**Background**

A container port moves boxes between its quay cranes and the storage yard with diesel tractors and drivers. It wants a driverless, battery-electric container carrier that runs this route day and night. A builder of port vehicles will make 60 a year.

**Goals**

- Carry 60 t: one 40 or 45 ft box, or two of 20 ft, to ISO 668.
- Drive equally well both ways at 6 m/s, and reach that speed laden within 25 s on the level.
- Stop laden from full speed within 10 m.
- Turn within an outer radius of 12 m.
- Accept boxes that the crane lowers up to 100 mm out of place.
- Run 500 m each way between charges of one minute.
- Stay towable, laden, when it has no power.
- Cost no more than €400,000 to build.

**Constraints**

- Length up to 16.5 m. Width up to 3.7 m, with the wheels at full lock.
- Empty mass up to 36 t.
- The yard's handover racks exist. They expect the box's underside 2,100 mm above the ground and can take up 100 mm below that. Their arms lift at the corner castings and need 300 mm of free height beneath them.
- Each rack has conductor rails beside the lane that supply 750 A. The vehicle parks within 25 mm either way of its place beside them.
- Rain, salt air and dust, in people's reach: electrics at least IP54, an emergency stop near every corner, and detection of people at both ends.
- The port's workshop has 6 t forklifts but no pit.
- The maker has sheet and plate cutting, press brakes, welding, large and small machining, painting and assembly halls. Its suppliers offer castings, forgings, gears, springs, rubber, plastics, hydraulics, drives, batteries and circuit boards.

## Design

## What the numbers ask for

I budget 29 t for the empty vehicle, but my estimate of its parts is nearer 32 t. I therefore size for 92 t laden, or 23 t a wheel. Rolling resistance at 2% is 92 t × 9.81 × 0.02 = 18 kN.

## Carrying the box between the wheels

**1. A narrow spine instead of a platform.** A platform above the tyres would need 1,640 (tyre) + 33 (spring travel) + 520 (girder) + 20 (deck strip) = 2,213 mm, and the racks want 2,100. Two welded box girders therefore run between the wheels, in a spine 1,300 wide. Eight outriggers carry the box's edges and leave its corners free. The walkway lies 368 below the corner castings.

**2. Girders 520 deep in S355.** An even 60 t load under a 40 ft box gives 294 kN × (4.40 − 3.05) m = 398 kNm at mid-length. Both girders together have a section modulus of 8.15 million mm³, so the payload causes 49 MPa. Yield is 345 MPa at 20 mm, but own weight, shocks and weld fatigue aren't worked out yet.

**3. Fixed deck, sloping guides, folding stops.** The racks lift, so the deck needn't. Guides leave about 20 mm of play and slope less than 30° from plumb, so a box slides home on dry steel. Across the vehicle their ramps catch it 130 mm off. Eight counterweighted pawls hold shorter boxes lengthwise, and longer boxes press them down. Their faces stand 84 clear of a 40 ft box and 85 of a 20 ft one, and their lead-ins reach 20 further, so they catch a box 104 off; at 70 clear they would catch it only 90 off. They need no actuators.

## Moving and turning 92 t

**4. Both axles driven, one motor each.** A 1,050 Nm motor through 3.27 × 6 at 92% gives 19 kNm an axle. Two axles pull 46 kN at a tyre radius of 0.82 m. Less rolling resistance, that is 0.31 m/s², or 20 s to full speed. One driven axle would need over 100 s. Four wheel motors would add two motors and inverters for no needed gain. At peak torque each hub reducer sees 19 of its 20 kNm, a thin margin: its maker must confirm it, or the peak must be cut.

**5. Both axles steered.** At 35° and a wheelbase of 8,800, opposed steering sweeps an outer radius of about 10.7 m. Steering one axle would take over 18 m. Two 90/50 cylinders an axle give 52 kNm straight ahead at 200 bar, and about 39 at full lock. At 20°/s an axle takes 54 l/min. The pump gives 80, so accumulators help when both axles steer.

**6. Wheel ends.** The tyre's centre lies midway between two taper roller bearings, which share its load. It stands 350 outside the kingpins: 226 kN × 0.35 m over ears 0.34 m apart puts 232 kN on each 90 mm pin. Two bronze bushes, 88 long together, then see 29 MPa. A thrust bearing carries the weight.

**7. Leaf springs with rubber helpers.** Leaves also locate the axle, so no links are needed. At each corner 5.8 kN/mm of leaf is joined after 5 mm by 6 kN/mm of rubber, and the payload sinks the frame by 15. The walkway clears the tyres by 75 empty and by 42 with the helpers solid.

## Energy in one-minute sips

**8. A small battery that charges fast.** A trip, laden out and empty back, takes about 12 MJ for rolling and 7 MJ for three starts each way, so 22 MJ at 85% efficiency, and perhaps 4 MJ for pump and cooling. One minute at 660 V and 750 A returns 30 MJ. A battery for a shift of 80 trips would need some 35 more modules of 235 kg and break the mass limit. Twelve lithium titanate modules (145 kWh) accept the 3.4 C charge. They lie between the axles: a tub 2.2 m long at one end would make the vehicle 17.1 m long.

**9. A sliding collector.** An actuator pushes out a head with four copper shoes in 5 s. Eight plungers press back with at most 1.44 kN, against 2.5 kN available. Their 65 mm of travel covers 50 of parking error and the 10 by which earth leads pilot. Earth closes first and pilot last.

## People and breakdowns

**10. Three layers at each end.** A laser scanner looks ahead, contact edges trip at a touch, and a sprung bumper yields 100 mm. Brakes apply when power fails. The top speed set in both traction inverters is one from which the vehicle stops within the scanner's safety field. Four stop buttons sit near the corners.

**11. Recovery.** Each end has two tow eyes, two jack pads and a lever that frees the nearer axle's brakes by cable. A hand pump sets the steering.

## Making it, at 60 a year

Patterns and dies wouldn't pay back at this volume, so structures are cut and welded.

- **Frame (mostly S355):** sawn, laser- or plasma-cut, welded and painted. Spring cheeks and stop cheeks are bored in line afterwards, which takes out weld distortion.
- **Axle beams and knuckles (S355):** mostly thick plates, flame- or plasma-cut and welded, with 1 or 2 mm left for facing where bearings and flanges sit.
- **Pins and spindles (42CrMo4):** turned. Pins are hardened and ground; spindles come from hardened hollow bar and have hobbed splines.
- **Wheel hubs (C45):** turned from rolled rings.
- **Covers, cabinets and battery tub (mostly S235):** laser-cut, bent and welded.
- **Collector:** milled copper shoes on a phenolic laminate head, which insulates them.
- **Bought:** tyres, bearings, gears, shafts, brakes, springs, cylinders, motors, inverters, battery modules, valves and sensors.

## Cables and hoses

Trays run between the girders, with heavy power on one side and signals on the other. The main leads have 300 mm² of copper. Steel pipes cross the battery bay, and hose loops reach the axles. The collector's live leads lie in energy chains and bend at 200 mm, eight times their diameter.

## Assembly and service

1. Weld, bore and paint the frame; fit pipes.
2. Build the axles aside, raise them from below and pin the springs.
3. Hang the motors and join the cardan shafts.
4. Roll the closed battery in from the side on its lifting trolley, and bolt its four lugs.
5. Raise the fitted cabinets and close the doors of the three electrical ones.
6. Fit wheels, bumpers, sensors, panels, guides and pawls.

The battery leaves from the same side. Cabinets open from the side, behind screwed covers.

## Check against the brief

- **60 t and box sizes:** met for static girder stress from the payload, 49 of 345 MPa. Own weight, shocks, weld fatigue and the kingpins' bending must be worked out before release; a load test must follow. The tyre maker must confirm 23 t a wheel at 6 m/s.
- **6 m/s both ways, within 25 s:** met by the drives, 20 s at rated torque, and both ends are driven and steered alike; missed in use until a scanner is found whose safety field reaches past the stopping distance.
- **Stop in 10 m:** to be tested; I estimate 8 m plus reaction time. That leaves 0.3 s to react; if it takes longer, the brakes must be stronger.
- **12 m radius:** met, 10.7 m. Steering while standing laden is to be tested.
- **Boxes 100 mm off:** met across, 130; to be tested lengthwise, where the pawls catch a 20 or 40 ft box 84 + 20 = 104 off by their dimensions. The end guides catch a 45 ft box about 115 off. The gaps leave a 20 ft box 107 of play in all, and a 40 ft box 168. Whether the racks take that play, and whether the pawls stay up while a box slides down their lead-ins, is to be tested.
- **500 m each way:** to be tested; about 26 MJ used against 30 charged. Laden both ways it's about 37, a miss: such trips need 75 s of charge, which the buyer must be asked about.
- **Towing without power:** provided for, to be tested.
- **Length:** met, 14.9 m over the contact edges.
- **Width:** met, 3.0 m straight and about 3.4 m at full lock.
- **Mass:** met at an estimated 32 t, though 3 t over my own budget.
- **Rack height:** to be tested; 2,085 laden on the springs, less the squash of the tyres. If that's 70, only 15 is left for tread wear; then tyres must be changed or the deck shimmed.
- **Free height under castings:** met, 368.
- **Parking error:** met with new shoes on a level frame, with 5 mm of plunger travel left. The frame's lean must be worked out; if it takes more, the plungers need longer travel. Wear uses that up, so shoes must be changed before they lose 5 mm.
- **IP54:** doors, gaskets and glands are laid out for it; to be tested. The hydraulic cabinet has no doors, so its electrics are bought with a rating of their own: IP66 for the inverter, IP55 for the pump's motor, IP65 for pressure switch and dump valve. Drive motors, blowers, axle valves, sensors, lamps and switches outside the cabinets need at least IP54 of their own too; most are still listed without a rating, and must be ordered with one. The collector's bay stays open, walled off from the switchgear. Resistance to salt air is to be tested.
- **Stops and detection:** stops met, one near each corner; detection is laid out at both ends, but missed at 6 m/s until that scanner is found.
- **Forklift, no pit:** missed for the battery, which is too much for the forklifts by my estimate. It weighs about 4 t with its middle 1.5 m out on the forks, where a truck rated 6 t at 0.6 m lifts about 6 × 1.2 / 2.1 = 3.4 t (front axle 0.6 m behind the forks). It takes a larger truck, and the workshop has none. A lifting trolley for 5 t, not in the model yet, must therefore come with the vehicles. It bears the whole battery under its fork pockets and rolls it out sideways. The pockets lie 320 above the ground, less the squash of the tyres, for which I allow 70. That leaves 250, so the trolley is 240 high when lowered, and it lifts to 350. Outside, a forklift lifts the modules out singly. In place of a pit, jack pads let either end be raised.
- **€400,000:** not costed; parts and labour must be priced before release. Welded plate, catalogue driveline parts, two motors, a fixed deck and unpowered stops serve it.

One hazard stays open. At 2.3 m/s² the bumper's 100 mm of travel covers only 0.7 m/s, less with reaction time, so at speed people depend on the scanner. Its safety field must therefore reach past the whole stopping distance, 8 m plus reaction. Which outdoor scanner does that, or what else can watch so far ahead, has to be worked out; until then the speed stays capped to what the field allows, which costs the 6 m/s.

The model below doesn't yet have a scanner with that field, and must not be released for 6 m/s without one.

design.py (build123d, millimetres) builds the pieces and their assembly, and ends with product, the parts list, where each made piece names the folder of its shop programs. Part 1 of 6:

FILE: design.py
"""Battery-electric container carrier (AGV) with two steered and driven axles, for one 40 or 45 ft box or two of 20 ft.

X runs along the vehicle and Y across it. End A lies at +X; end B is end A turned half round.
"""
import math
from functools import cache

from build123d import *


X, Y, Z = Vector(1, 0, 0), Vector(0, 1, 0), Vector(0, 0, 1)


def contour(start, *steps, inside=False, chamfer=1):
    """Corners (radius, z) of a stepped round face, from (diameter, end) steps; every outer edge is chamfered."""
    c = -chamfer if inside else chamfer
    points = [(steps[0][0] / 2 - c, start), (steps[0][0] / 2, start + chamfer)]
    for (d, z), (after, _) in zip(steps, steps[1:]):
        r, s = d / 2, after / 2
        points += [(r, z), (s - c, z), (s, z + chamfer)] if (s - r) * c > 0 else [(r, z - chamfer), (r - c, z), (s, z)]
    d, z = steps[-1]
    return points + [(d / 2, z - chamfer), (d / 2 - c, z)]


def circle(pitch_d, count, start=0):
    turns = [math.radians(start + 360 * k / count) for k in range(count)]
    return [(pitch_d / 2 * math.cos(a), pitch_d / 2 * math.sin(a)) for a in turns]


def grid(xs, ys):
    return [(x, y) for x in xs for y in ys]


def row(count, pitch, y):
    return [(pitch * (k - (count - 1) / 2), y) for k in range(count)]


def both(size):
    return (-size, size)


def sized(d, places):
    return [(d, x, y) for x, y in places]


# ---- Vehicle
LENGTH, HALF_WIDTH, AXLE_X = 14800, 1500, 4400
TRACK = 2212
TYRE_D, TYRE_W, RIM_D, RIM_W = 1640, 500, 635, 330  # 18.00-25 on a 13.00-25 rim
AXLE_Z = TYRE_D / 2
DECK_Z, WALK_Z, SKIRT_Z = 2100, 1720, 310

# ---- ISO 668 1CC container with ISO 1161 corner castings
BOX_L, BOX_W, BOX_H, BOX_45 = 6058, 2438, 2591, 13716
BOX_HOLES, CASTING = (5853, 2259), (178, 162, 118)
BOX_X = (BOX_45 - BOX_L) / 2

# ---- ISO 4017 bolts: across flats and head height; ISO 273 clearance holes
HEX = {6: (10, 4), 8: (13, 5.3), 10: (16, 6.4), 12: (18, 7.5), 16: (24, 10), 20: (30, 12.5), 24: (36, 15)}
PITCH = {3: 0.5, 4: 0.7, 6: 1, 8: 1.25, 10: 1.5, 12: 1.75, 16: 2, 20: 2.5, 24: 3}
TAP_DRILL = {3: 2.5, 4: 3.3, 6: 5, 8: 6.8, 10: 8.5, 12: 10.2, 16: 14, 20: 17.5, 24: 21}
CLEAR = {3: 3.2, 4: 4.5, 6: 6.6, 8: 9, 10: 11, 12: 13.5, 16: 17.5, 20: 22, 24: 25}
LEAD_IN, PIN_ROOT, CENTRE_DEPTH = 1, 0.8, 4
FIXING_D = 8.5  # holes by which large plates are held while they are bored
FACE_STOCK = 2  # milled off a plate where a bearing, a bush or a flange sits, after any welding

# ---- Spine: two welded box girders
SPINE_Y, SPINE_END, END_PLATE_T = 650, 7100, 20
FLANGE_W, FLANGE_T, WEB_H, WEB_T, WELD_LAND = 350, 20, 480, 10, 14
STRIP_L, STRIP_W, STRIP_T, STRIP_Y = 4580, 200, 20, 540
DECK_PLATE = (STRIP_L / 2, 860, 5)
SPINE_TOP = DECK_Z - STRIP_T
GIRDER_Z = SPINE_TOP - WEB_H - 2 * FLANGE_T
GIRDER_INSET = 50  # the lower flanges and outer webs stand in, clear of the tyres at full lock and full bump
UPPER_FLANGE_Y, GIRDER_END = SPINE_Y - FLANGE_W / 2, SPINE_END - END_PLATE_T
LOWER_FLANGE_Y = UPPER_FLANGE_Y - GIRDER_INSET
WEB_Z, WEB_L = (GIRDER_Z + SPINE_TOP) / 2, 2 * GIRDER_END / 3
WEB_OUT, WEB_IN = SPINE_Y - GIRDER_INSET - WELD_LAND, SPINE_Y - FLANGE_W + WELD_LAND
MID_FLANGE_L = 6000  # the girders are butt-welded from stock lengths
END_FLANGE_L = GIRDER_END - MID_FLANGE_L / 2
CROSS_XS, CROSS_T, CROSS_WINDOW = (1350, 2900, 3750, 5050, 6400), 20, (520, 320)
TRAY, TRAY_L, TRAY_Y = (200, 50, 4), 2900, 130
TRAY_Z = WEB_Z - CROSS_WINDOW[1] / 2
END_TRAY_X = 5050

# ---- Walkways, side rails and the arms under them
BODY_END, BAY_END, ARCH_END = 6750, 3000, 5400
WALK_T, RAIL_H, RAIL_T, ARCH_RISE = 5, 180, 12, 110
WALK_L, WALK_W = BODY_END / 3, HALF_WIDTH - WEB_OUT
WALK_Y, WALK_DRAIN_D = HALF_WIDTH - WALK_W / 2, 12
RAIL_TOP, RAIL_IN = WALK_Z - WALK_T, HALF_WIDTH - RAIL_T
ARM, ARM_XS, ARM_BOLT_YS = (100, 120, 10), (1450, 2890, 5500), (900, 1350)
ARM_Z, ARM_Y = RAIL_TOP - ARM[1], (WEB_OUT + RAIL_IN) / 2

# ---- Outriggers and container guides
OUTRIGGER_XS, OUTRIGGER_W, OUTRIGGER_T, OUTRIGGER_TOP_T = (2900, 5250), 600, 12, 20
OUTRIGGER_H = SPINE_TOP - OUTRIGGER_TOP_T - WALK_Z
OUTRIGGER_Y = (SPINE_Y + HALF_WIDTH) / 2
OUTRIGGER_SIDE_XS = [x + side for x in OUTRIGGER_XS for side in both((OUTRIGGER_W - OUTRIGGER_T) / 2)]
DIAPHRAGM_XS = (*CROSS_XS, *[x for x in OUTRIGGER_SIDE_XS if min(abs(x - cross) for cross in CROSS_XS) > 100])  # one backs each outrigger wall
SEAT, SEAT_Y = (480, 200, STRIP_T), 1120
GUIDE_Y, END_GUIDE_X, END_GUIDE_Y = 1240, 6880, 330  # about 20 of play round an ISO 668 box
GUIDE_D, GUIDE_T, GUIDE_BEND = 220, 8, 18
SIDE_GUIDE_H, END_GUIDE_H = 300, 220
SIDE_RAMP, END_RAMP = (80, 120), (40, 104)  # upright foot and run of the ramp: under 30 degrees from plumb, so that a box slides home on dry steel
SIDE_GUIDE_L, END_GUIDE_L, GUIDE_FOOT_T, GUIDE_LEDGE, END_SEAT_T = 480, 280, 20, 60, 30


def guide_bolts(length):
    return grid(both((length + GUIDE_LEDGE) / 2), (45, GUIDE_D - 45))


# ---- Forks: a bushed eye between two cheeks, on a pin that a screw retains
PIN_D, PIN_HEAD_D, PIN_HEAD_T, PIN_SCREW_R = 40, 90, 10, 33
EYE_T, EYE_BORE, EYE_R, FORK_GAP, CHEEK_T, BUSH_FLANGE, BUSH_FLANGE_D = 80, 50, 50, 90, 20, 6, 70
EYE_SPOT_D, EYE_W, BUSH_L = 80, EYE_T - 2 * FACE_STOCK, 33  # spot-faced on both sides, an eye is 88 over its bushes
FORK_HALF = FORK_GAP / 2 + CHEEK_T
GREASE_Z, GREASE_D, NIPPLE_TAP = -62, 5, 12  # a nipple in each pin's head feeds the gap between the two bushes
FORK_PIN = contour(-2 * FORK_HALF - 3, (PIN_D - 0.05, 0), (PIN_HEAD_D, PIN_HEAD_T))
EYE_BUSH = contour(-BUSH_L, (EYE_BORE + 0.06, 0), (BUSH_FLANGE_D, BUSH_FLANGE), chamfer=0.5)
EYE_BUSH_BORE = contour(-BUSH_L, (PIN_D + 0.1, BUSH_FLANGE), inside=True, chamfer=0.5)  # closes by 0.06 when pressed in

# ---- Rocker stops: their faces hold a 40 ft box, or a 20 ft box at the end of the deck
STOP_FACES, STOP_Y, STOP_Z = (715, 6180), 725, 1980  # 85 clear of a 20 ft box and 84 of a 40 ft one; with the lead-in they catch a box over 100 off
PAWL_FACE, PAWL_TOP, PAWL_TIP, PAWL_TAIL_R, PAWL_SWING = 250, 260, 10, 325, 32
PAWL_LEAD = (20, 75)  # run and rise of the lead-in above the face
PAWL_CREST = PAWL_FACE - PAWL_LEAD[0] - PAWL_TIP  # far enough ahead of the pivot to fold under a box at a friction of 0.8
STOP_L, STOP_FLOOR_T, STOP_FIXINGS, PAWL_FIXINGS = 680, 20, grid(both(250), (-200,)), [(-190, -140), (100, 80)]
STOP_DRAIN = 25  # the cheeks' lower corners are cut off, so that rain runs out at the floor
STOP_FLOOR_Z = WALK_Z + STOP_FLOOR_T
PAWL_FOOT = STOP_Z - STOP_FLOOR_Z
PAWL_PRESSED = math.degrees(math.atan2(PAWL_TOP, PAWL_CREST) - math.asin((DECK_Z - STOP_Z) / math.hypot(PAWL_TOP, PAWL_CREST)))

# ---- End housings
NOSE_X, NOSE_Y, NOSE_T, NOSE_BEND, NOSE_FOOT_Z = 7220, 1030, 4, 6, 560
KNEE_Z, BROW_RUN = 1580, 116
BROW_RISE = WALK_Z - KNEE_Z
CORNER_W = (HALF_WIDTH - NOSE_Y) * math.sqrt(2)
RECESS_Z, RECESS_TOP_Y, RECESS_FOOT_Y = 890, 800, 960
LAMP, LAMP_Z, LAMP_FROM_FRONT, LAMP_SCREW = (130, 420, 30), 1140, 235, 235
WALL_X, WALL_Y, WALL_T, BULKHEAD_T, UNDER_Z = 6990, 1000, 12, 6, 330
WALL_FACE, SHELF_ZS = WALL_X + WALL_T, (RECESS_Z + 8, KNEE_Z - 40)
HOOD_W, HOOD_X, HOOD_Z, HOOD_LIP = 480, 7270, 865, 70
SCANNER_Z, SCANNER_SCREWS = 770, grid(both(105), (-50, 10))
SIGNALS = {"horn": (0, 1840, 115), "beacon": (0, 2010, 65), "aerial": (-190, 2000, 60)}  # y, z and screw radius on the spine's end
HANGER_Y, HANGER_T, ANTENNA_X, ANTENNA, ANTENNA_BAR = 560, 12, 6100, (700, 1500, 100), (700, 100, 20)
ANTENNA_BOLTS = grid(both(280), (28,))
JUNCTION, JUNCTION_Z = (400, 200, 120), 1150
WALL_WINDOW, WALL_WINDOW_Z, WALL_WINDOW_YS = (260, 520), 1220, (390, 780)

# ---- Recovery: tow eyes above the bumper and jack pads under the wall, in line with the end hangers
TOW_X, TOW_Z, TOW_R, TOW_HOLE, TOW_FOOT, TOW_T = 7140, 785, 70, 50, 200, 30  # for a 17 t shackle; two eyes draw the laden vehicle even against its brakes
HANGER_BRACE, JACK_PAD, JACK_X = 120, (160, 160, 20), WALL_X - 40

# ---- Bumpers, on sprung rods
BUMPER_X, BUMPER_Y, BUMPER_Z, BUMPER_H, BUMPER_LIP, BUMPER_T, BUMPER_BEND = LENGTH / 2, 1030, 455, 450, 70, 5, 8
WING_L, WING_TIP, RIB_ZS = 650, 40, (300, 440)
EDGE, EDGE_Z, EDGE_LEAD_Y, WING_EDGE = (36, 50), 262, 60, (600, 10)  # contact edges, which a leg trips before the beam moves
BEAM_EDGE_SCREWS, WING_EDGE_SCREWS = row(5, 480, 0), row(2, 480, 0)
WING_EDGE_X = BUMPER_T + WING_EDGE[1] + WING_EDGE[0] / 2
BUMPER_TRAVEL, ROD_Y, ROD_D = 100, 450, 50
MOUNT_D, MOUNT_H, MOUNT_STUD, MOUNT_TAP = 100, 40, 41, 22  # rubber between rod and beam lets a struck corner go in alone
SLEEVE_L, SLEEVE_D, SLEEVE_FLANGE_D, SLEEVE_FLANGE_T, SLEEVE_BOLTS = 140, 80, 140, 15, circle(112, 4, 45)
SLEEVE_HOLE = SLEEVE_D + 3  # room to line the two rods up
SLEEVE = contour(SLEEVE_FLANGE_T - SLEEVE_L, (SLEEVE_D, 0), (SLEEVE_FLANGE_D, SLEEVE_FLANGE_T))
SLEEVE_BORE = contour(SLEEVE_FLANGE_T - SLEEVE_L, (EYE_BORE, SLEEVE_FLANGE_T), inside=True)
BUSHED_L = SLEEVE_L + 2 * BUSH_FLANGE
SPRING_X = WALL_FACE + SLEEVE_FLANGE_T + BUSH_FLANGE
COIL_D, COIL_WIRE, COIL_L, COIL_TURNS = 74, 10, BUMPER_X - BUMPER_T - MOUNT_H - SPRING_X, 17
COIL_FREE = COIL_L + 30  # the mount's stud is 11 in its thread before the spring bears
ROD_TAP, WASHER_T = 42, 10
BUMPER_ROD = contour(0, (PIN_D - 0.05, BUSHED_L + BUMPER_TRAVEL), (ROD_D, BUSHED_L + COIL_L))
ROD_END_X = SPRING_X - BUSHED_L
COLLAR_L = 35  # its neck is the rod's outer stop, and holds the rim that the switch reads clear of bush and sleeve
ROD_COLLAR = contour(0, (ROD_D, COLLAR_L - WASHER_T), (BUSH_FLANGE_D, COLLAR_L), chamfer=0.5)
SWITCH_D, SWITCH_REACH, SWITCH_TAB, SWITCH_FOOT, SWITCH_OFF = 18, 16, (185, 60, 8), 100, 50
SWITCH_X = ROD_END_X - COLLAR_L + WASHER_T / 2 - WALL_X  # from the foot of its tab
DECK_TAB_X, DECK_SWITCH_Y, DECK_SWITCH_GAP = OUTRIGGER_XS[0] - OUTRIGGER_W / 2, 1195, 8  # under the bottom side rail of any ISO 668 box
DECK_SWITCH_REACH = SWITCH_TAB[2] + 40  # IEC 60947-5-2: a non-flush switch stands twice its range clear of the steel that holds it
DECK_SWITCH_X, DECK_SWITCH_Z = DECK_TAB_X + SWITCH_X, DECK_Z - DECK_SWITCH_GAP - DECK_SWITCH_REACH

# ---- Side panels
PANEL_T, PANEL_BEND, PANEL_LIP, PANEL_TOP, PANEL_GAP, PANEL_EDGE = 3, 5, 25, 1530, 4, 25
PANEL_Y = RAIL_IN - PANEL_T
PANEL_ROWS, PANEL_SCREW, PANEL_HOLE = (560, 1380), 6, 7.5
SEAMS = (-BAY_END, -2195, -1390, -400, 680, 1760, BAY_END)
VENT_ZS, VENT_W, WIDE_VENT_W, WIDE_VENT_Z, VENT_SLOT, VENT_PITCH = (520, 1330), 470, 620, 1250, 22, 36
END_PANEL_X, END_PANEL_W, ARCH_CUT = (ARCH_END + BODY_END) / 2, BODY_END - ARCH_END, (300, 430)
POST, POST_XS = (60, 60, 6), (ARM_XS[2], BODY_END - BULKHEAD_T - 30)
STEP_X, STEP_ZS, STEP_HOLE = 6020, (510, 800, 1090, 1380), (380, 130)
NICHE_X, NICHE_Z, NICHE = 5950, 885, (470, 610)
END_VENT, END_VENT_AT = (200, 110), (6500, 1330)
WELL_W, WELL_D, STEP_WELL_H, NICHE_WELL_H = 500, 160, 1060, 640
STEP_WELL_Z = sum(STEP_ZS) / len(STEP_ZS)
BUTTON_D, STEP_BUTTON, SERVICE_BUTTON = 30, (130, STEP_ZS[-1] - STEP_WELL_Z), (120, 170)
SERVICE_SCREWS = grid(both(75), (0,))
ISOLATOR_AT, SOCKET_AT, SERVICE_HOLE = (-70, 150), (110, -120), 40
RELEASE_AT = (-110, -150)  # the lever that frees the brakes of the nearer axle for towing

# ---- Axle beam and knuckles, about the axle's middle
KINGPIN_Y, STEER = TRACK / 2 - 350, 35
BEAM_IN, BEAM_H, BEAM_L, BEAM_T, BEAM_LID_T, BEAM_END_T, BEAM_END_Y = 300, 440, 1100, 25, 40, 25, 530
BEAM_FACE = BEAM_IN / 2 + BEAM_T
EAR_T, EAR_R, EAR_ROOT, EAR_BORE, EAR_FIXINGS = 100, 95, 400, 100, grid(both(30), (-200,))
KINGPIN_D, THRUST_D, THRUST_T, KINGPIN_HEAD_T, KINGPIN_BOLTS = 90, 135, 35, 20, circle(132, 4, 45)  # thrust bearing ISO 104 81218
EAR_STEP, THRUST_SEAT_W = -80, 150  # the faced tip of an ear begins here; width of the faced seat in each arm of the knuckle
THRUST_Z = BEAM_H / 2 - FACE_STOCK + THRUST_T
KNUCKLE_IN = THRUST_Z - FACE_STOCK
KNUCKLE_OUT, LEVER_Z = KNUCKLE_IN + EYE_T, -KNUCKLE_IN - EYE_T / 2
KNUCKLE_BACK, KNUCKLE_FACE, KNUCKLE_W, KNUCKLE_BORE, BOSS_D, BOSS_T = 100, 160, 360, 180, 170, 40 - FACE_STOCK
KNUCKLE_SEAT, KNUCKLE_SEAT_H = KNUCKLE_FACE - FACE_STOCK, 310  # the faced band that takes spindle and caliper
KNUCKLE_FIXINGS = grid((0,), both(190))
KNUCKLE_GUSSET, KNUCKLE_HEEL = (95, 175, 40), -10  # reach along the arm and along the plate, and thickness; where the arm's full width begins
KINGPIN = contour(BEAM_H / 2 - EAR_T + 2 - KNUCKLE_OUT - BOSS_T, (KINGPIN_D - 0.03, 0), (160, KINGPIN_HEAD_T))
KINGPIN_TOP = KNUCKLE_OUT + BOSS_T + KINGPIN_HEAD_T
SENSOR_SHAFT_D, SENSOR_SOCKET, SENSOR_STUB_L = 10, (9.97, 20), 40
LOOP_D, LOOP_L, LOOP_HUB, LOOP_Z = 38, 48, 16, KINGPIN_TOP + 4  # a double-loop coupling keeps the kingpin's play out of the sensor's bearings
KINGPIN_BUSH_L, NIPPLE_WAY = 44, X.rotate(Axis.Z, 15)  # grease enters between the two bushes of an ear, and runs on into the thrust bearing
KINGPIN_BUSH = contour(0, (EAR_BORE + 0.08, KINGPIN_BUSH_L))
KINGPIN_BUSH_BORE = contour(0, (KINGPIN_D + 0.15, KINGPIN_BUSH_L), inside=True)  # closes by 0.08 when pressed in
DUST_RING = contour(0, (THRUST_D, THRUST_T - 0.3))  # faced to suit its knuckle, which sets the end play
DUST_RING_BORE = contour(0, (KINGPIN_D + 0.3, THRUST_T - 0.3), inside=True)
SENSOR_Z, SENSOR_BRACKET_W, SENSOR_BRACKET_T, SENSOR_SCREWS = 455, 110, 6, grid(both(42), (0,))
BRACKET_SCREW_XS, BRACKET_SCREW_Z = both(30), SENSOR_Z + 50
DIFF_OPENING, DIFF_BOLTS, BEVEL_RATIO, HUB_RATIO = 336, circle(390, 8, 22.5), 3.27, 6
DIFF_SEAT, DIFF_SEAT_D, DIFF_SKIM, DIFF_FIXINGS, DIFF_RING = (480, 420, 25), 432, 1, grid(both(200), both(170)), (345, 4)  # O-ring 345 x 4
DIFF_FACE, DIFF_FLANGE_X = BEAM_FACE + DIFF_SEAT[2] - DIFF_SKIM, 222
SHAFT_D, SHAFT_SEAL_D, SPLINE = 50, 80, (8, 42, 48, 8)  # ISO 14 spline 8 x 42 x 48
VALVE_HOSES, LEVEL_PLUG = row(4, 50, -60), (300, -40)
VALVE, VALVE_Z, VALVE_BOLTS = (220, 160, 120), 60, grid(both(130), both(55))
BRAKE_VALVE, BRAKE_VALVE_Y, BRAKE_VALVE_BOLTS = (130, 120, 100), -350, grid(both(85), both(40))
TOW_COCK = (-35, BRAKE_VALVE[1] / 2 + 20, 60)  # where the release cable enters the brake valve

# ---- Steering linkage
CYLINDER_LEVER, TIE_LEVER, ACKERMANN = 240, 320, 5
TIE_EYE = (-TIE_LEVER * math.cos(math.radians(ACKERMANN)), -TIE_LEVER * math.sin(math.radians(ACKERMANN)))
TIE_Y, TIE_TUBE, TIE_THROAT, TIE_CHEEK_L = KINGPIN_Y + TIE_EYE[1], (60, FORK_GAP, 8), 115, 230
TURNBUCKLE, TIE_THREAD, TIE_NUT, STUB_L, STUB_THREAD = (70, 330, 53), 42, (65, 21), 160, 125  # DIN 1478 M42, which sets the toe: diameter, length and thread
TIE_CAP, TIE_CAP_Y, STUB_Y = (70, 100, 20), 215, 90
TIE_TUBE_L = TIE_Y - TIE_THROAT - TIE_CAP_Y - TIE_CAP[2]
ANCHOR, ANCHOR_W, BELLY_Z, GUSSET_Y = (260, 50), 200, -380, 85
CYLINDER_BORE, CYLINDER_ROD, STROKE, BAR = 90, 50, 304, 200
LOCK_SHARE = 0.75  # of the straight-ahead torque that the linkage keeps at full lock
CYLINDER_FLOOR, PISTON_T, CYLINDER_PORTS = 72, 35, (90, 400)
CYLINDER_WAY = Vector(CYLINDER_LEVER - ANCHOR[0], KINGPIN_Y - ANCHOR[1], 0)

# ---- Wheel end, measured outward from the kingpin
TYRE_V = TRACK / 2 - KINGPIN_Y
INNER_BEARING, INNER_V = (150, 225, 48), 245  # ISO 355 taper roller 32030
OUTER_BEARING, OUTER_V = (140, 210, 45), 410  # ISO 355 taper roller 32028
SEAL, SEAL_SLEEVE_D, SEAL_V, BEARING_PRESS = (180, 230, 18), 196, 220, 0.04  # the seal's seats have rubber ribs that grip by 0.4; they are drawn as fitted
NUT_V, NUT_THREAD, THREAD_END, SPINDLE_FLANGE_V = OUTER_V + OUTER_BEARING[2], 135, 482, 190  # lock nut KM27, M135 x 2
NOSE_MODULE, NOSE_TEETH, NOSE_V, SPINDLE_END, NOSE_RELIEF_D = 3, 40, 507, 537, 112  # the involute spline that holds the ring gear, and the hob's run-out
SPINDLE = contour(KNUCKLE_SEAT - 10, (KNUCKLE_BORE - 0.1, KNUCKLE_SEAT), (290, SPINDLE_FLANGE_V), (SEAL[0] + BEARING_PRESS, INNER_V), (INNER_BEARING[0], 300),
                  (OUTER_BEARING[0], NUT_V - 6), (NUT_THREAD, THREAD_END), (NOSE_MODULE * (NOSE_TEETH + 2), SPINDLE_END))
SHAFT_BEARING_W, SHAFT_BEARING_V, SPINDLE_SEAL_V, SPINDLE_HOLE = 23, 190, 152, 75  # the seal faces the knuckle, so the bearing runs in the hub's oil
SPINDLE_BORE = contour(KNUCKLE_SEAT - 10, (SHAFT_SEAL_D, SHAFT_BEARING_V), (SPINDLE_HOLE, SPINDLE_END), inside=True)
SPINDLE_BOLTS = circle(240, 12, 15)
DISC_V, DISC_T, DISC_D, DISC_PILOT, DISC_BOLTS = 250, 30, 490, 262, circle(288, 12)
HUB_V, HUB_FLANGE_V, WHEEL_V, WHEEL_DISC_T, HUB_END, HUB_PILOT, HUB_HOLE = 215, 370, 420, 40, 462, 296, 200
HUB_FLANGE_D, WHEEL_DISC_RIM_T = 410, 26  # the wheel's disc tapers from the flange to the rim
HUB_SPIGOT_D, HUB_SPIGOT_END, HUB_RING = 236, 476, (236, 3)  # centres the planet carrier; O-ring 236 x 3
HUB = contour(HUB_V, (DISC_PILOT, DISC_V + DISC_T), (320, HUB_FLANGE_V), (HUB_FLANGE_D, WHEEL_V), (HUB_PILOT, HUB_END), (HUB_SPIGOT_D - 0.03, HUB_SPIGOT_END))
HUB_BORE = contour(HUB_V, (SEAL[1] - BEARING_PRESS, SEAL_V + SEAL[2]), (INNER_BEARING[1] - BEARING_PRESS, INNER_V + INNER_BEARING[2]), (HUB_HOLE, OUTER_V),
                   (OUTER_BEARING[1] - BEARING_PRESS, HUB_SPIGOT_END), inside=True)
WHEEL_STUDS, WHEEL_STUD_SEAT, WHEEL_STUD_L, WHEEL_NUT_H = circle(364, 16, 11.25), 25, 123, 27
REDUCER_SCREWS, REDUCER_L, REDUCER_PLUG, GEARS_V, GEARS_END = circle(264, 12), 180, (-80, 0), 541, 617
REDUCER_END = HUB_END + REDUCER_L + 18
CALIPER_BOLTS, CALIPER_PORT = grid((200, 258), both(45)), (230, 0)

# ---- Leaf springs
LEAF_Y, LEAF_W, LEAF_T, LEAF_HALVES, LEAF_EYE_Z = 380, 100, 25, (200, 255, 310, 365, 420, 475, 530, 650, 650), 630
LEAF_SEAT, LEAF_CLAMP_T, LEAF_BOLTS = (300, 210, 60), 30, grid(both(100), both(65))
CENTRE_BOLT_D, CENTRE_BOLT_H, CENTRE_NUT_HOLE = 25, 16, 45  # the head of the spring's centre bolt locates the axle
LEAF_Z = BEAM_H / 2 + LEAF_SEAT[2]
LEAF_TOP = LEAF_Z + LEAF_T * len(LEAF_HALVES)
LEAF_PIN_D, LEAF_CHEEK_T, LEAF_SCREW_R = 50, 25, 38
LEAF_GAP = LEAF_W + 2
LEAF_FORK_HALF = LEAF_GAP / 2 + LEAF_CHEEK_T
LEAF_PIN = contour(-2 * LEAF_FORK_HALF - 3, (LEAF_PIN_D - 0.05, 0), (100, PIN_HEAD_T))
SLIPPER_Z, SLIPPER_TAIL, SLIPPER_L, REBOUND_BOLT, REBOUND_SLEEVE = 590, 80, 130, (35, -75), (30, 4.5)  # the tail's crown, its reach each way, and the bolt under it
SLIPPER_H = GIRDER_Z - AXLE_Z - SLIPPER_Z
SLIPPER_W = LEAF_GAP - 0.5  # pad and sleeve slide in between the welded cheeks, and their bolts then draw these up
SLIPPER_BOLTS, SLIPPER_HOLE_D = grid(both(30), (SLIPPER_H / 2,)), 21  # ISO 273 fine: the bolts locate the pad

# ---- Bump stops: rubber helper springs that carry part of the load and most of the roll
BUMP_Y, BUMP, BUMP_GAP, BUMP_PLATE, BUMP_BOLTS = 575, (240, 100, 108), 5, (320, 110, 20), grid(both(140), (0,))
STOOL, STRIKER = (150, 100, 10), (280, 150, 20)
BUMP_Z = GIRDER_Z - AXLE_Z - STRIKER[2] - BUMP_GAP - BUMP[2]
STOOL_L = BUMP_Z - BUMP_PLATE[2] - BEAM_H / 2
STOOL_Z, STOOL_FACE = (BEAM_H + STOOL_L) / 2, BUMP_Y + STOOL[1] / 2 - KINGPIN_Y

# ---- Driveline, measured inward from the axle
PINION_FACE, MOTOR_FACE, COUPLING_L, CARDAN_D, CARDAN_BOLTS = 470, 1100, 140, 150, circle(130, 8, 22.5)  # DIN 150 flange
MOTOR_SHAFT_D, MOTOR_KEY, KEY_SEAT = 75, (20, 12, 110), 42.4  # IEC 280 frame; key DIN 6885
MOTOR_H, MOTOR_L, MOTOR_D, MOTOR_FEET = 280, 800, 500, grid((190, 609), both(228.5))
MOTOR_NM, MOTOR_PEAK_NM, AXLE_EFFICIENCY, TOP_SPEED = 1050, 2100, 0.92, 6000
FOOT_HOLE, FOOT_H = 24, 45  # IEC 60072: clearance for M20
COWL_D, COWL_T, COWL_ZS, COWL_SCREW_Z, COWL_LEAD_Z = 501, 2.5, (-675, -1200), -695, -1030
COWL_WAYS = [X.rotate(Axis.Z, 45 + 90 * k) for k in range(4)]
MOTOR_X = AXLE_X - MOTOR_FACE - COUPLING_L
SET_SCREW_Z = 60
SPIGOT_D, SPIGOT_END = 90, COUPLING_L + 2.5  # centres the DIN 150 flange
COUPLING = contour(0, (112, COUPLING_L - 20), (CARDAN_D + 10, COUPLING_L), (SPIGOT_D - 0.03, SPIGOT_END), chamfer=0.5)
COUPLING_BORE = contour(0, (MOTOR_SHAFT_D, SPIGOT_END), inside=True)
BRAKE_L, BRAKE_SCREWS, ENCODER_SCREWS, RELEASE_ARM_R = 120, circle(280, 4, 45), circle(124, 2), 205
TAIL_D, TAIL_KEY, TAIL_KEY_SEAT = 55, (16, 10, 80), 21.5  # key DIN 6885
CRADLE, CRADLE_X, CRADLE_SIDE_T = (720, 720, 30), 2760, 20
CRADLE_Z = AXLE_Z + MOTOR_H

# ---- Battery
RACK_X, RACK_WALL_T, RACK_TOP, RACK_SHEET_T = 1100, 6, 1470, 3
RACK_IN = RACK_X - RACK_WALL_T
FORK_TUBE, FORK_X, RACK_BEAM, RACK_BEAM_YS, RACK_TIE, RACK_POST = (250, 100, 6), 450, (100, 80, 10), (475, 1435), (60, 60, 6), (100, 40, 6)
RACK_RIDGE, RACK_Z = (120, *RACK_TIE[1:]), SKIRT_Z + 10
RACK_FLOOR_Z = RACK_Z + FORK_TUBE[1]
MODULE_Z = RACK_FLOOR_Z + RACK_SHEET_T + RACK_BEAM[1]
# Floor, sides and end walls are welded to a tight tub; two lids on closed gaskets shut it (IP65)
RACK_FLOOR_W, RACK_SIDE_Y, RACK_SIDE_TOP = 2 * PANEL_Y / 3, PANEL_Y - RACK_POST[1], RACK_TOP - RACK_TIE[1]
RACK_RIM, ROOF_W, ROOF_Y, ROOF_PITCH, ROOF_RIB = (40, 10), 1460, PANEL_Y / 2, 250, (1340, 30, 6)
ROOF_L = 2 * (RACK_X + RACK_RIM[0])
RELIEF_AT, RELIEF_D = (220, 1180), 100
MODULE, MODULE_XS, MODULE_Y, MODULE_FEET, FOOT_T = (235, 850, 760), [-280 + 250 * k for k in range(6)], 930, 480, 12
COOLER_XS, COOLER_POLE, MODULE_POLE, MANAGER_PLUGS = (-950, -600), 40, 330, (-330, -110, 110, 220, 330)
MODULE_SOCKET, COOLER_SOCKET = 60, 120
MANAGER_SOCKETS = {"first module": (70, 0), "last module": (0, 0), "cooler": (70, -220), "extinguisher": (-70, 0)}
COOLER_W, COOLER_DUCT_D, COOLER_DUCTS = 500, 280, [(-250, 200), (250, 560)]  # the condenser's intake and exhaust, through the end wall
RACK_GUSSET = (250, 80, 10)  # foot, head and thickness; it ties a lug to the side of a beam
LUG_Y, LUG_Z, LUG_L, LUG_H, LUG_T, LUG_BOLT = RACK_BEAM_YS[0] - (RACK_BEAM[0] + RACK_GUSSET[2]) / 2, 1000, 160, 200, 60, 105
BATTERY_RAIL, BATTERY_RAIL_X, BATTERY_HANGER_T, BATTERY_HANGER_Y = (1200, 120, 40), RACK_X + LUG_BOLT, 30, 490
RACK_ENTRY, LUG_EARTH, HANGER_EARTH = (220, 1400), (25, 90), (185, 340)
CONNECTOR, CONNECTOR_SCREWS = (240, 90, 35), grid(both(132), both(35))
CONNECTOR_POLES = {"plus": (85, 22), "minus": (25, 22), "monitor": (-30, 0), "cooler plus": (-65, -22), "cooler minus": (-95, -22)}

# ---- Cabinets
CABINET_W, CABINET_BACK_Y, CABINET_Z, CABINET_LID_T, CABINET_BACK_T, CABINET_SIDE_T, CABINET_FLANGE = 1660, 785, 345, 8, 10, 6, 100
CABINET_X, CABINET_MID = BAY_END - CABINET_W / 2, (CABINET_Z + ARM_Z) / 2
CABINET_H, CABINET_D = ARM_Z - CABINET_Z - 2 * CABINET_LID_T, PANEL_Y - CABINET_BACK_Y - CABINET_BACK_T
MULLION_XS, MULLION_FOOT = (-SEAMS[1], SEAMS[5]), 40
ENTRY, ENTRY_W, ENTRY_US, GROMMET_WALL = (340, 150), 440, {"drive": 270, "control": -140, "hydraulic": 270, "power": -140}, 8
CABINET_BOLT_HOLE = 12
# Behind the covers, gasketed doors that take a key to open shut the electrics in (IP54)
FRAME_D, FRAME_T, DOOR_T, GASKET_W, GASKET_T, GASKET_FITTED = 606, 6, 3, 25, 6, 4
DOOR_D, DOOR_H, DOOR_W = FRAME_D + FRAME_T + GASKET_FITTED, 1170, -25
WIDE_DOOR, WIDE_DOOR_U, FAN_DOOR, FAN_DOOR_US = 1080, 185, 640, (-405, 355)
FILTER, FILTER_HOLE, FILTER_SCREWS = (482.6, 177), (430, 150), grid(both(232.5), both(50.8))  # IEC 60297 panel, 19 inch by 4U
FILTER_WS = [z - CABINET_MID - DOOR_W for z in VENT_ZS]
PARTITION_U, PARTITION_T, GLAND_D = -372, 4, 32  # walls the collector's open bay off from the switchgear
GLANDS = {"plus": (500, 578), "minus": (-500, 578), "pilot": (545, 530), "actuator": (0, 160)}  # up and outward
EAR, EAR_PLATE = 16, 6
STUD_D, STUD_H, CABINET_EARTH = 10, 22, (780, 330)
# The disconnect's shaft reaches a handle on the door, which is worked and padlocked through a window in the cover
DISCONNECT_AT, SWITCH_SHAFT, HANDLE_HOLE, HANDLE_WINDOW = (200, -440), 12, 35, (220, 170)
HANDLE_AT = (DISCONNECT_AT[0] - WIDE_DOOR_U, DISCONNECT_AT[1] - DOOR_W)
# Units on the back plates: width, height, depth, screw size, and their places across and up from the plate's middle
DRIVE_UNITS = {"traction inverter": (450, 700, 340, 10, grid(FAN_DOOR_US, (-210,)))}
CONTROL_UNITS = {"vehicle controller": (380, 140, 130, 6, [(130, 100)]), "safety controller": (220, 160, 120, 6, [(540, 100)]),
                 "safety relay": (160, 130, 120, 6, [(540, -140)]),
                 "navigation computer": (300, 200, 120, 6, [(170, -400)]), "radio modem": (160, 160, 80, 6, [(540, -400)]),
                 "terminal rail": (520, 60, 60, 6, [(380, 300)])}
POWER_UNITS = {"contactor": (110, 130, 110, 6, grid((-235, -60, 115, 290), (-120,))),
               "main fuse": (70, 160, 90, 6, [(-90, -440)]), "service disconnect": (200, 160, 110, 6, [DISCONNECT_AT]),
               "converter fuse": (110, 130, 70, 6, [(-60, -275)]), "shoe monitor": (110, 130, 70, 6, [(-235, -275)]),
               "precharge unit": (110, 130, 70, 6, [(520, -100)]), "insulation monitor": (110, 130, 70, 6, [(570, 440)]),
               "branch fuses": (300, 160, 90, 6, [(240, 440)]),
               "converter": (280, 160, 140, 6, [(520, -265)]), "buffer battery": (280, 220, 260, 10, [(520, -465)])}
HYDRAULIC_UNITS = {"oil tank": (440, 640, 420, 10, [(-470, -290)]), "pump unit": (280, 820, 380, 10, [(-20, -150)]),
                   "manifold": (420, 160, 160, 10, [(480, 130)]), "accumulator": (180, 560, 200, 10, [(300, -310), (580, -310)]),
                   "pump inverter": (260, 300, 220, 6, [(-560, 330)]),
                   "safety block": (200, 140, 160, 10, [(595, 330)]), "hand pump": (120, 170, 130, 10, [(-200, 400)])}
UNITS = DRIVE_UNITS | CONTROL_UNITS | POWER_UNITS | HYDRAULIC_UNITS
PLUG_H = 20
# Plugs on the front of each unit: their diameter and places
PLUGS = {"traction inverter": sized(46, row(4, 110, 290) + row(2, 110, 220)) + sized(24, row(2, 330, 220)),
         "vehicle controller": sized(20, row(9, 42, 35) + row(9, 42, -35)), "safety controller": sized(20, row(5, 44, 50) + row(5, 44, 0) + row(5, 44, -50)),
         "navigation computer": sized(20, row(5, 50, 60)), "radio modem": sized(20, row(4, 40, 45)),
         "safety relay": sized(20, row(3, 50, 40) + row(2, 50, 0) + row(2, 50, -40)), "terminal rail": sized(20, row(13, 40, 0)),
         "contactor": sized(36, grid((0,), (42, -42))) + sized(16, [*row(2, 70, 0), (38, -42)]), "main fuse": sized(36, grid((0,), (55, -55))) + sized(16, row(2, 40, 10)),
         "service disconnect": sized(36, grid(both(65), both(55))) + sized(16, grid((0,), both(55))),
         "precharge unit": sized(20, row(2, 60, 40) + row(3, 36, 0) + row(2, 60, -40)), "insulation monitor": sized(20, row(2, 60, 30) + row(1, 60, -30)),
         "shoe monitor": sized(20, row(2, 60, 30) + row(1, 60, -30)), "converter fuse": sized(20, row(2, 60, -30) + row(2, 60, 30)),
         "branch fuses": sized(26, row(4, 70, 40) + row(4, 70, -40)), "converter": sized(26, row(2, 60, 40) + row(2, 160, -40)),
         "buffer battery": sized(26, row(2, 160, 70) + row(2, 80, 0)), "oil tank": sized(44, grid((150,), (260, -250))) + sized(24, [(60, 260)]),
         "manifold": sized(36, row(5, 84, 42) + row(5, 84, -42)), "pump inverter": sized(28, row(4, 60, 110)),
         "safety block": sized(30, row(2, 130, -40) + row(2, 130, 5)) + sized(20, [(0, -40)]), "hand pump": sized(24, row(2, 70, -55)),
         "junction box": sized(22, row(8, 46, 45) + row(8, 46, -45) + [(EDGE_LEAD_Y, 0)])}
BOARD_PLUGS = {"supply": (-44, 40), "stop loop": (-68, 34), "controller": (12, 40), "contactors": (-54, -38),
               "brake A": (-34, -38), "brake B": (-14, -38), "lamps": (14, -38), "beacons": (34, -38), "horns": (54, -38)}  # pin 1 of each
BUSBAR, BUSBAR_AT, BUSBAR_POSTS, INSULATOR_H = (960, 60, 10), grid((WIDE_DOOR_U,), (170, 280)), both(455), 50
BUSBAR_TAPS, BRANCH_STUD = {"charge": -355, "battery": -155, "inverter B": 45, "inverter A": 245}, 375
TERMINAL_PALM, TERMINAL_REACH, TERMINAL_D, TERMINAL_H = (75, 40, 8), 38, 32, 60  # a cable lug lies flat on the copper; its bolt stands beside the barrel
BUSBAR_BOLTS = [(u - TERMINAL_REACH, 0) for u in BUSBAR_TAPS.values()]
SHROUD, SHROUD_W, SHROUD_D, SHROUD_BEND = (1020, 220, 2), sum(w for _, w in BUSBAR_AT) / 2, 130, 6  # a clear channel over bars and lugs; no finger passes beside a lead
SHROUD_POSTS, SHROUD_HOLES = grid((0, *BUSBAR_POSTS), (0,)), {42: tuple(BUSBAR_TAPS.values()), 24: (BRANCH_STUD,)}
BOARD, BOARD_AT, BOARD_HOLES, BOARD_SPACER = (160, 100, 1.6), (-200, -150), grid((-74, 0, 74), both(44)), 15
PIPE_D, PIPE_WALL, PIPE_L, PIPE_YS, CLAMP_XS = 25, 2.5, 3400, (660, 720), (0, *both(ARM_XS[0]))
PIPE_Z = ARM_Z - 24  # under the side arms, which leaves the battery 50 of lift on its trolley

# ---- Charge collector, in the power cabinet: across, up and outward from its back plate
COLLECTOR_U, COLLECTOR_STROKE, STAND, STAND_D, ACTUATOR_D = -595, 300, (270, 25), 445, 80
COLLECTOR_RODS, HEAD, HEAD_D = both(200), (130, 700, 30), 545
SHOE, SHOE_PLUNGERS, SHOE_TS = (230, 80), both(28), {"earth": 30, "charge": 25, "pilot": 20}  # the earth shoe closes first, the pilot shoe last
# Each shoe's lead lies in an energy chain that runs back beside head and stand, and turns to a foot on the stand.
# For each: the side on which it runs, the shoe's height, and the foot's. The live leads bend at 8 diameters
CHAINS = {"minus": (1, -100, GLANDS["minus"][0]), "plus": (1, 100, GLANDS["plus"][0]), "earth": (-1, -295, -545), "pilot": (-1, 295, GLANDS["pilot"][0])}
CHAIN_U, CHAIN_D, CHAIN_BACK, CHAIN_HEAD_L, CHAIN_FOOT_L, CHAIN_FLANGE = 95, 44, 50, 80, 40, 16
CHAIN_HEAD_SCREWS, CHAIN_FOOT_SCREWS, STAND_NOTCH = grid((0,), both(29)), grid((0,), both(33)), 90
CHAIN_FEET, COLLECTOR_EARTH = [(side * CHAIN_U, foot) for side, _, foot in CHAINS.values()], (30, CHAINS["earth"][2])
PLUNGER_PLACES = [(u, w) for _, w, _ in CHAINS.values() for u in SHOE_PLUNGERS]
PLUNGER_D, PLUNGER_ROD, PLUNGER_L, PLUNGER_HEAD, PLUNGER_STROKE = 24, 16, 100, 10, 65  # takes up 25 of parking error each way, and the 10 by which the earth shoe leads the pilot shoe
PLUNGER_H = PLUNGER_HEAD + PLUNGER_STROKE + 10
HEAD_R, SHOE_R, SHOE_SCREW_SEAT = 15, 12, (15, 10)
ACTUATOR_SCREWS = grid(both(42), both(42))
STAND_FACE = STAND_D + STAND[1]
COLLECTOR_ROD_END = STAND_FACE + SLEEVE_FLANGE_T + BUSH_FLANGE - BUSHED_L - COLLECTOR_STROKE
COLLECTOR_ROD = contour(0, (PIN_D - 0.05, HEAD_D - COLLECTOR_ROD_END))


def ears(width, height, screw):
    """Screw places of a cased unit: four on the large ones, two on the small."""
    return grid(both(width / 2 + EAR), both(height / 2 - 30) if screw > 6 or height > 180 else (0,))


def gasket_screws(width, height=DOOR_H, pitch=280):
    """Screw places round a door or a lid, in the middle of its gasket."""
    across, up = width - GASKET_W, height - GASKET_W
    columns, rows = round(across / pitch), round(up / pitch)
    return [place for w in both(up / 2) for place in row(columns + 1, across / columns, w)] + grid(both(across / 2), [w for w, _ in row(rows - 1, up / rows, 0)])


LID_SCREWS = gasket_screws(ROOF_L, ROOF_W, ROOF_PITCH)
LID_XS, LID_YS = sorted({x for x, _ in LID_SCREWS if abs(x) < RACK_IN}), sorted({y for x, y in LID_SCREWS if x > RACK_X})


# ==== Features that many pieces share

def pierce(d, places):
    with Locations(*places):
        Circle(d / 2, mode=Mode.SUBTRACT)


def window(width, height, radius, *places):
    with Locations(*places or [(0, 0)]):
        RectangleRounded(width, height, radius, mode=Mode.SUBTRACT)


def outline(*corners, mode=Mode.ADD):
    turn = sum(a[0] * b[1] - b[0] * a[1] for a, b in zip(corners, corners[1:] + corners[:1]))
    Polygon(*(corners if turn > 0 else corners[::-1]), align=None, mode=mode)


def spin(outside, bore=None, plane=Plane.XZ, axis=Axis.Z):
    """Revolves an outer contour, solid or round a bore."""
    with BuildSketch(plane) as section:
        outline(*outside, *(bore[::-1] if bore else [(0, outside[-1][1]), (0, outside[0][1])]))
    revolve(section.sketch, axis)


def drill(d, places, start, depth, point=False):
    """Holes along Z from the height start; a negative depth goes down. With point they end in the drill's cone."""
    tip = math.copysign(0.3 * d, depth) * point
    with BuildPart(mode=Mode.PRIVATE) as tool:
        spin([(d / 2, start), (d / 2, start + depth)], [(0, start), (0, start + depth + tip)])
    add([Pos(x, y) * tool.part for x, y in places], mode=Mode.SUBTRACT)


def tap(d, places, start, depth):
    """Blind tapped holes along Z: the thread, and the tap drill's hole three pitches further."""
    drill(d, places, start, depth)
    drill(TAP_DRILL[d], places, start, depth + math.copysign(3 * PITCH[d], depth), point=True)


def seat(d, places, thick, under=0, over=0):
    """Bored holes through a plate that lies about Z = 0, with a lead-in on both faces; under and over is what is faced off round them."""
    r, low, high = d / 2, under - thick / 2, thick / 2 - over
    with BuildPart(mode=Mode.PRIVATE) as tool:
        spin([(r + LEAD_IN, low), (r, low + LEAD_IN), (r, high - LEAD_IN), (r + LEAD_IN, high)])
    add([Pos(x, y) * tool.part for x, y in places], mode=Mode.SUBTRACT)


def bushed_eyes(places):
    """Seats for pairs of flanged bushes, spot-faced on both sides."""
    for side in both(1):
        drill(EYE_SPOT_D, places, side * EYE_T / 2, -side * FACE_STOCK)
    seat(EYE_BORE, places, EYE_W)


def block(xs, ys, zs, mode=Mode.ADD):
    with Locations((sum(xs) / 2, sum(ys) / 2, sum(zs) / 2)):
        Box(*(abs(b - a) for a, b in (xs, ys, zs)), mode=mode)


def peg(d, start, length, way=Z, mode=Mode.ADD):
    add(Solid.make_cylinder(d / 2, length, Plane(start, z_dir=way)), mode=mode)


def folded(corners, thick, radius, plane):
    """Section of a bent sheet; corners are those of its middle line, radius is the inner one."""
    with BuildSketch(plane) as section:
        with BuildLine():
            FilletPolyline(*corners, radius=radius + thick / 2)
        trace(line_width=thick)
    return section.sketch.clean()


def plate(length, width, thick, *holes):
    """A rectangular plate or flat bar about its middle; holes are (diameter, places)."""
    with BuildPart() as p:
        with BuildSketch():
            Rectangle(length, width)
            for d, places in holes:
                pierce(d, places)
        extrude(amount=thick / 2, both=True)
    return p.part


def hollow_section(size, length, screw=None, places=()):
    """A length of rectangular tube along X, tapped in its +Z wall."""
    width, height, wall = size
    with BuildPart() as p:
        with BuildSketch(Plane.YZ):
            RectangleRounded(width, height, 1.5 * wall)
            RectangleRounded(width - 2 * wall, height - 2 * wall, 0.5 * wall, mode=Mode.SUBTRACT)
        extrude(amount=length / 2, both=True)
        if screw:
            drill(screw, places, height / 2, -wall)
    return p.part


def round_tube(d, wall, length):
    """A length of round tube along X."""
    with BuildPart() as p:
        with BuildSketch(Plane.YZ):
            Circle(d / 2)
            pierce(d - 2 * wall, [(0, 0)])
        extrude(amount=length / 2, both=True)
    return p.part


def turned(outside, bore=None):
    with BuildPart() as p:
        spin(outside, bore)
    return p.part


# ==== Frame

def make_middle_flange():
    return plate(MID_FLANGE_L, FLANGE_W, FLANGE_T)


def make_end_flange():
    return plate(END_FLANGE_L, FLANGE_W, FLANGE_T)


def make_girder_web():
    return plate(WEB_L, WEB_H, WEB_T)


def make_diaphragm():
    with BuildPart() as p:
        with BuildSketch() as s:
            Rectangle(WEB_OUT - WEB_IN - 2 * WEB_T, WEB_H)
            chamfer(s.vertices(), 25)
            pierce(100, [(0, 0)])
        extrude(amount=WEB_T / 2, both=True)
    return p.part


def make_cross_member():
    with BuildPart() as p:
        with BuildSketch() as s:
            Rectangle(2 * WEB_IN, WEB_H)
            chamfer(s.vertices(), 25)
            window(*CROSS_WINDOW, 25)
        extrude(amount=CROSS_T / 2, both=True)
    return p.part


def make_spine_end():
    with BuildPart() as p:
        with BuildSketch():
            Rectangle(2 * SPINE_Y, SPINE_TOP - GIRDER_Z)
            for y, z, screws in SIGNALS.values():
                pierce(32, [(y, z - WEB_Z)])
                pierce(8, [(y + side, z - WEB_Z) for side in both(screws)])
        extrude(amount=END_PLATE_T / 2, both=True)
    return p.part


def make_cable_tray():
    width, height, thick = TRAY
    with BuildPart() as p:
        with BuildSketch(Plane.YZ):
            Rectangle(width, height, align=(Align.CENTER, Align.MIN))
            with Locations((0, thick)):
                Rectangle(width - 2 * thick, height, align=(Align.CENTER, Align.MIN), mode=Mode.SUBTRACT)
        extrude(amount=TRAY_L / 2, both=True)
        drill(20, grid(range(-1100, 1101, 550), (0,)), 0, thick)
    return p.part


def make_deck_strip():
    return plate(STRIP_L, STRIP_W, STRIP_T)


def make_deck_plate():
    return plate(*DECK_PLATE)


def make_side_arm():
    return hollow_section(ARM, RAIL_IN - WEB_OUT, 10, [(y - ARM_Y, 0) for y in ARM_BOLT_YS])

def make_walkway():
    """The lead of a deck switch comes up through one of the drain holes."""
    return plate(WALK_L, WALK_W, WALK_T, (WALK_DRAIN_D, [(DECK_SWITCH_X - 1.5 * WALK_L, DECK_SWITCH_Y - WALK_Y)]))


def make_bay_rail():
    return plate(2 * BAY_END, RAIL_H, RAIL_T)


def make_end_rail():
    return plate(BODY_END - ARCH_END, RAIL_H, RAIL_T)


def make_arch_rail():
    with BuildPart() as p:
        with BuildSketch():
            outline((BAY_END - AXLE_X, 0), (BAY_END - AXLE_X, -RAIL_H), (-680, -RAIL_H), (-480, ARCH_RISE - RAIL_H), (480, ARCH_RISE - RAIL_H),
                    (680, -RAIL_H), (ARCH_END - AXLE_X, -RAIL_H), (ARCH_END - AXLE_X, 0))
        extrude(amount=RAIL_T / 2, both=True)
    return p.part


def make_outrigger_side():
    return plate(RAIL_IN - WEB_OUT, OUTRIGGER_H, OUTRIGGER_T)


def make_outrigger_end():
    return plate(OUTRIGGER_W, OUTRIGGER_H, OUTRIGGER_T)


def make_outrigger_top():
    return plate(OUTRIGGER_W, HALF_WIDTH - SPINE_Y, OUTRIGGER_TOP_T, (20, [(x, GUIDE_Y + y - OUTRIGGER_Y) for x, y in guide_bolts(SIDE_GUIDE_L)]))


def make_container_seat():
    return plate(*SEAT)


def make_end_guide_seat():
    return plate(2 * SPINE_Y, GUIDE_D, END_SEAT_T, (20, [(middle + x, y - GUIDE_D / 2) for middle in both(END_GUIDE_Y) for x, y in guide_bolts(END_GUIDE_L)]))


def make_leaf_cheek():
    top = GIRDER_Z - AXLE_Z - LEAF_EYE_Z
    with BuildPart() as p:
        with BuildSketch() as s:
            outline((-150, top), (-55, -60), (55, -60), (150, top))
            fillet(s.vertices().group_by(Axis.Y)[0], 50)
            pierce(10, [(0, LEAF_SCREW_R)])
        extrude(amount=LEAF_CHEEK_T / 2, both=True)
        seat(LEAF_PIN_D, [(0, 0)], LEAF_CHEEK_T)
    return p.part


def make_slipper_cheek():
    """About the crown of the spring's tail. Its holes are drilled through the pair, for bolts with nuts."""
    x, low = REBOUND_BOLT[0], REBOUND_BOLT[1] - 35
    with BuildPart() as p:
        with BuildSketch() as s:
            outline((-130, SLIPPER_H), (x - 45, low), (x + 45, low), (130, SLIPPER_H))
            fillet(s.vertices().group_by(Axis.Y)[0], 35)
            pierce(CLEAR[20], [*SLIPPER_BOLTS, REBOUND_BOLT])
        extrude(amount=LEAF_CHEEK_T / 2, both=True)
    return p.part


def make_slipper_pad():
    """The spring's tail slides under it, and its back bears on the girder. Turned over, it gives a second face."""
    with BuildPart() as p:
        Box(SLIPPER_L, SLIPPER_W, SLIPPER_H)
        for x, z in SLIPPER_BOLTS:
            peg(SLIPPER_HOLE_D, (x, -LEAF_GAP / 2, z - SLIPPER_H / 2), LEAF_GAP, Y, Mode.SUBTRACT)
    return p.part


def make_rebound_sleeve():
    return round_tube(*REBOUND_SLEEVE, SLIPPER_W)


def make_striker_plate():
    return plate(*STRIKER)


def make_cradle_side():
    with BuildPart() as p:
        with BuildSketch():
            Rectangle(CRADLE[0], GIRDER_Z - CRADLE_Z - CRADLE[2])
            window(480, 240, 80)
        extrude(amount=CRADLE_SIDE_T / 2, both=True)
    return p.part


def make_cradle_plate():
    return plate(*CRADLE, (CLEAR[20], [(MOTOR_X - x - CRADLE_X, y) for x, y in MOTOR_FEET]), (240, [(0, 0)]))


def make_battery_hanger():
    top, toe = GIRDER_Z - LUG_Z + BATTERY_RAIL[2], BATTERY_RAIL[1] / 2
    with BuildPart() as p:
        with BuildSketch():
            outline((-toe, 0), (-toe, -90), (80, -170), (260, -170), (260, top - 200), (400, top), (110, top), (110, 0))
            pierce(STUD_D, [HANGER_EARTH])
        extrude(amount=BATTERY_HANGER_T / 2, both=True)
    return p.part


def make_battery_rail():
    return plate(*BATTERY_RAIL, (20, grid(both(LUG_Y), (0,))))


def make_oil_pipe():
    return round_tube(PIPE_D, PIPE_WALL, PIPE_L)


# ==== Container guides and rocker stops

def guide_shell(length, height, ramp):
    """The face that funnels the box in: upright at the foot, then sloping back to a flat top."""
    t, (upright, run) = GUIDE_T / 2, ramp
    with BuildPart() as p:
        extrude(folded([(t, 0), (t, upright), (run, height - t), (GUIDE_D, height - t)], GUIDE_T, GUIDE_BEND, Plane.YZ), length / 2, both=True)
    return p.part


def guide_foot(length):
    with BuildPart() as p:
        with BuildSketch():
            with Locations((0, GUIDE_D / 2)):
                RectangleRounded(length + 2 * GUIDE_LEDGE, GUIDE_D, 10)
            pierce(CLEAR[20], guide_bolts(length))
        extrude(amount=GUIDE_FOOT_T)
    return p.part


def make_side_guide_shell():
    return guide_shell(SIDE_GUIDE_L, SIDE_GUIDE_H, SIDE_RAMP)


def make_end_guide_shell():
    return guide_shell(END_GUIDE_L, END_GUIDE_H, END_RAMP)


def make_side_guide_foot():
    return guide_foot(SIDE_GUIDE_L)


def make_end_guide_foot():
    return guide_foot(END_GUIDE_L)


def make_side_guide_back():
    return plate(SIDE_GUIDE_L, SIDE_GUIDE_H - GUIDE_T, GUIDE_T)


def make_end_guide_back():
    return plate(END_GUIDE_L, END_GUIDE_H - GUIDE_T, GUIDE_T)


def guide_cheek(height, ramp):
    t, top, (upright, run) = GUIDE_T, height - GUIDE_T, ramp
    with BuildPart() as p:
        with BuildSketch() as s:
            outline((t, 0), (GUIDE_D - GUIDE_T, 0), (GUIDE_D - GUIDE_T, top), (run + 3, top), (t, upright - 2))
            fillet([v for v in s.vertices() if v.Y > 1 and v.X < GUIDE_D - 2 * GUIDE_T], GUIDE_BEND + 5)
            pierce(12, [(GUIDE_D / 2, 20)])
        extrude(amount=GUIDE_T / 2, both=True)
    return p.part


def make_side_guide_cheek():
    return guide_cheek(SIDE_GUIDE_H, SIDE_RAMP)


def make_end_guide_cheek():
    return guide_cheek(END_GUIDE_H, END_RAMP)


def make_stop_floor():
    return plate(STOP_L, STOP_Y + FORK_HALF - WEB_OUT, STOP_FLOOR_T)


def make_stop_end():
    return plate(STOP_Y + FORK_HALF - WEB_OUT, SPINE_TOP - FLANGE_T - WALK_Z, CHEEK_T)


def make_stop_cheek():
    with BuildPart() as p:
        with BuildSketch() as s:
            with Locations((0, -PAWL_FOOT)):
                Rectangle(STOP_L, SPINE_TOP - FLANGE_T - STOP_FLOOR_Z, align=(Align.CENTER, Align.MIN))
            chamfer(s.vertices().group_by(Axis.Y)[0], STOP_DRAIN)
            pierce(10, [(0, -PIN_SCREW_R)])
            pierce(FIXING_D, STOP_FIXINGS)
        extrude(amount=CHEEK_T / 2, both=True)
        seat(PIN_D, [(0, 0)], CHEEK_T)
    return p.part


def make_stop_pawl():
    """The tail outweighs the nose and rests on the floor; the heel lands there when a longer box has pressed the nose down."""
    swing = math.radians(PAWL_SWING)
    heel = (70 * math.cos(swing) + PAWL_FOOT * math.sin(swing), 70 * math.sin(swing) - PAWL_FOOT * math.cos(swing))
    foot, back = (-math.sqrt(PAWL_TAIL_R ** 2 - PAWL_FOOT ** 2), -PAWL_FOOT), (-math.sqrt(PAWL_TAIL_R ** 2 - 75 ** 2), -75)
    with BuildPart() as p:
        with BuildSketch():
            with BuildLine():
                Polyline(foot, (-70, -PAWL_FOOT), (0, -90), heel, (heel[0], heel[1] + 25), (70, -20), (PAWL_FACE, 115),
                         (PAWL_FACE, PAWL_TOP - PAWL_LEAD[1]), (PAWL_CREST + PAWL_TIP, PAWL_TOP), (PAWL_CREST, PAWL_TOP), (-20, 80), back)
                RadiusArc(back, foot, -PAWL_TAIL_R)
            make_face()
            pierce(FIXING_D, PAWL_FIXINGS)
        extrude(amount=EYE_T / 2, both=True)
        bushed_eyes([(0, 0)])
    return p.part


def headed_pin(profile):
    """The head lies on z = 0, with a radius under it; the tip has a centre hole."""
    tip = profile[0][1]
    with BuildPart() as p:
        spin(profile, [(CENTRE_DEPTH * math.tan(math.radians(30)), tip), (0, tip + CENTRE_DEPTH), (0, profile[-1][1])])
        fillet(p.edges().filter_by_position(Axis.Z, -0.1, 0.1).filter_by(GeomType.CIRCLE).sort_by(SortBy.RADIUS)[0], PIN_ROOT)
    return p.part


def retained_pin(profile, screw_r):
    with BuildPart() as p:
        add(headed_pin(profile))
        drill(CLEAR[10], [(screw_r, 0)], PIN_HEAD_T, -PIN_HEAD_T)
        drill(TAP_DRILL[8], [(0, 0)], PIN_HEAD_T, GREASE_Z - GREASE_D / 2 - PIN_HEAD_T, point=True)
        drill(8, [(0, 0)], PIN_HEAD_T, -NIPPLE_TAP)
        peg(GREASE_D, (0, 0, GREASE_Z), profile[1][0], Y, Mode.SUBTRACT)  # square to the load
    return p.part


def make_fork_pin():
    return retained_pin(FORK_PIN, PIN_SCREW_R)


def make_leaf_pin():
    return retained_pin(LEAF_PIN, LEAF_SCREW_R)
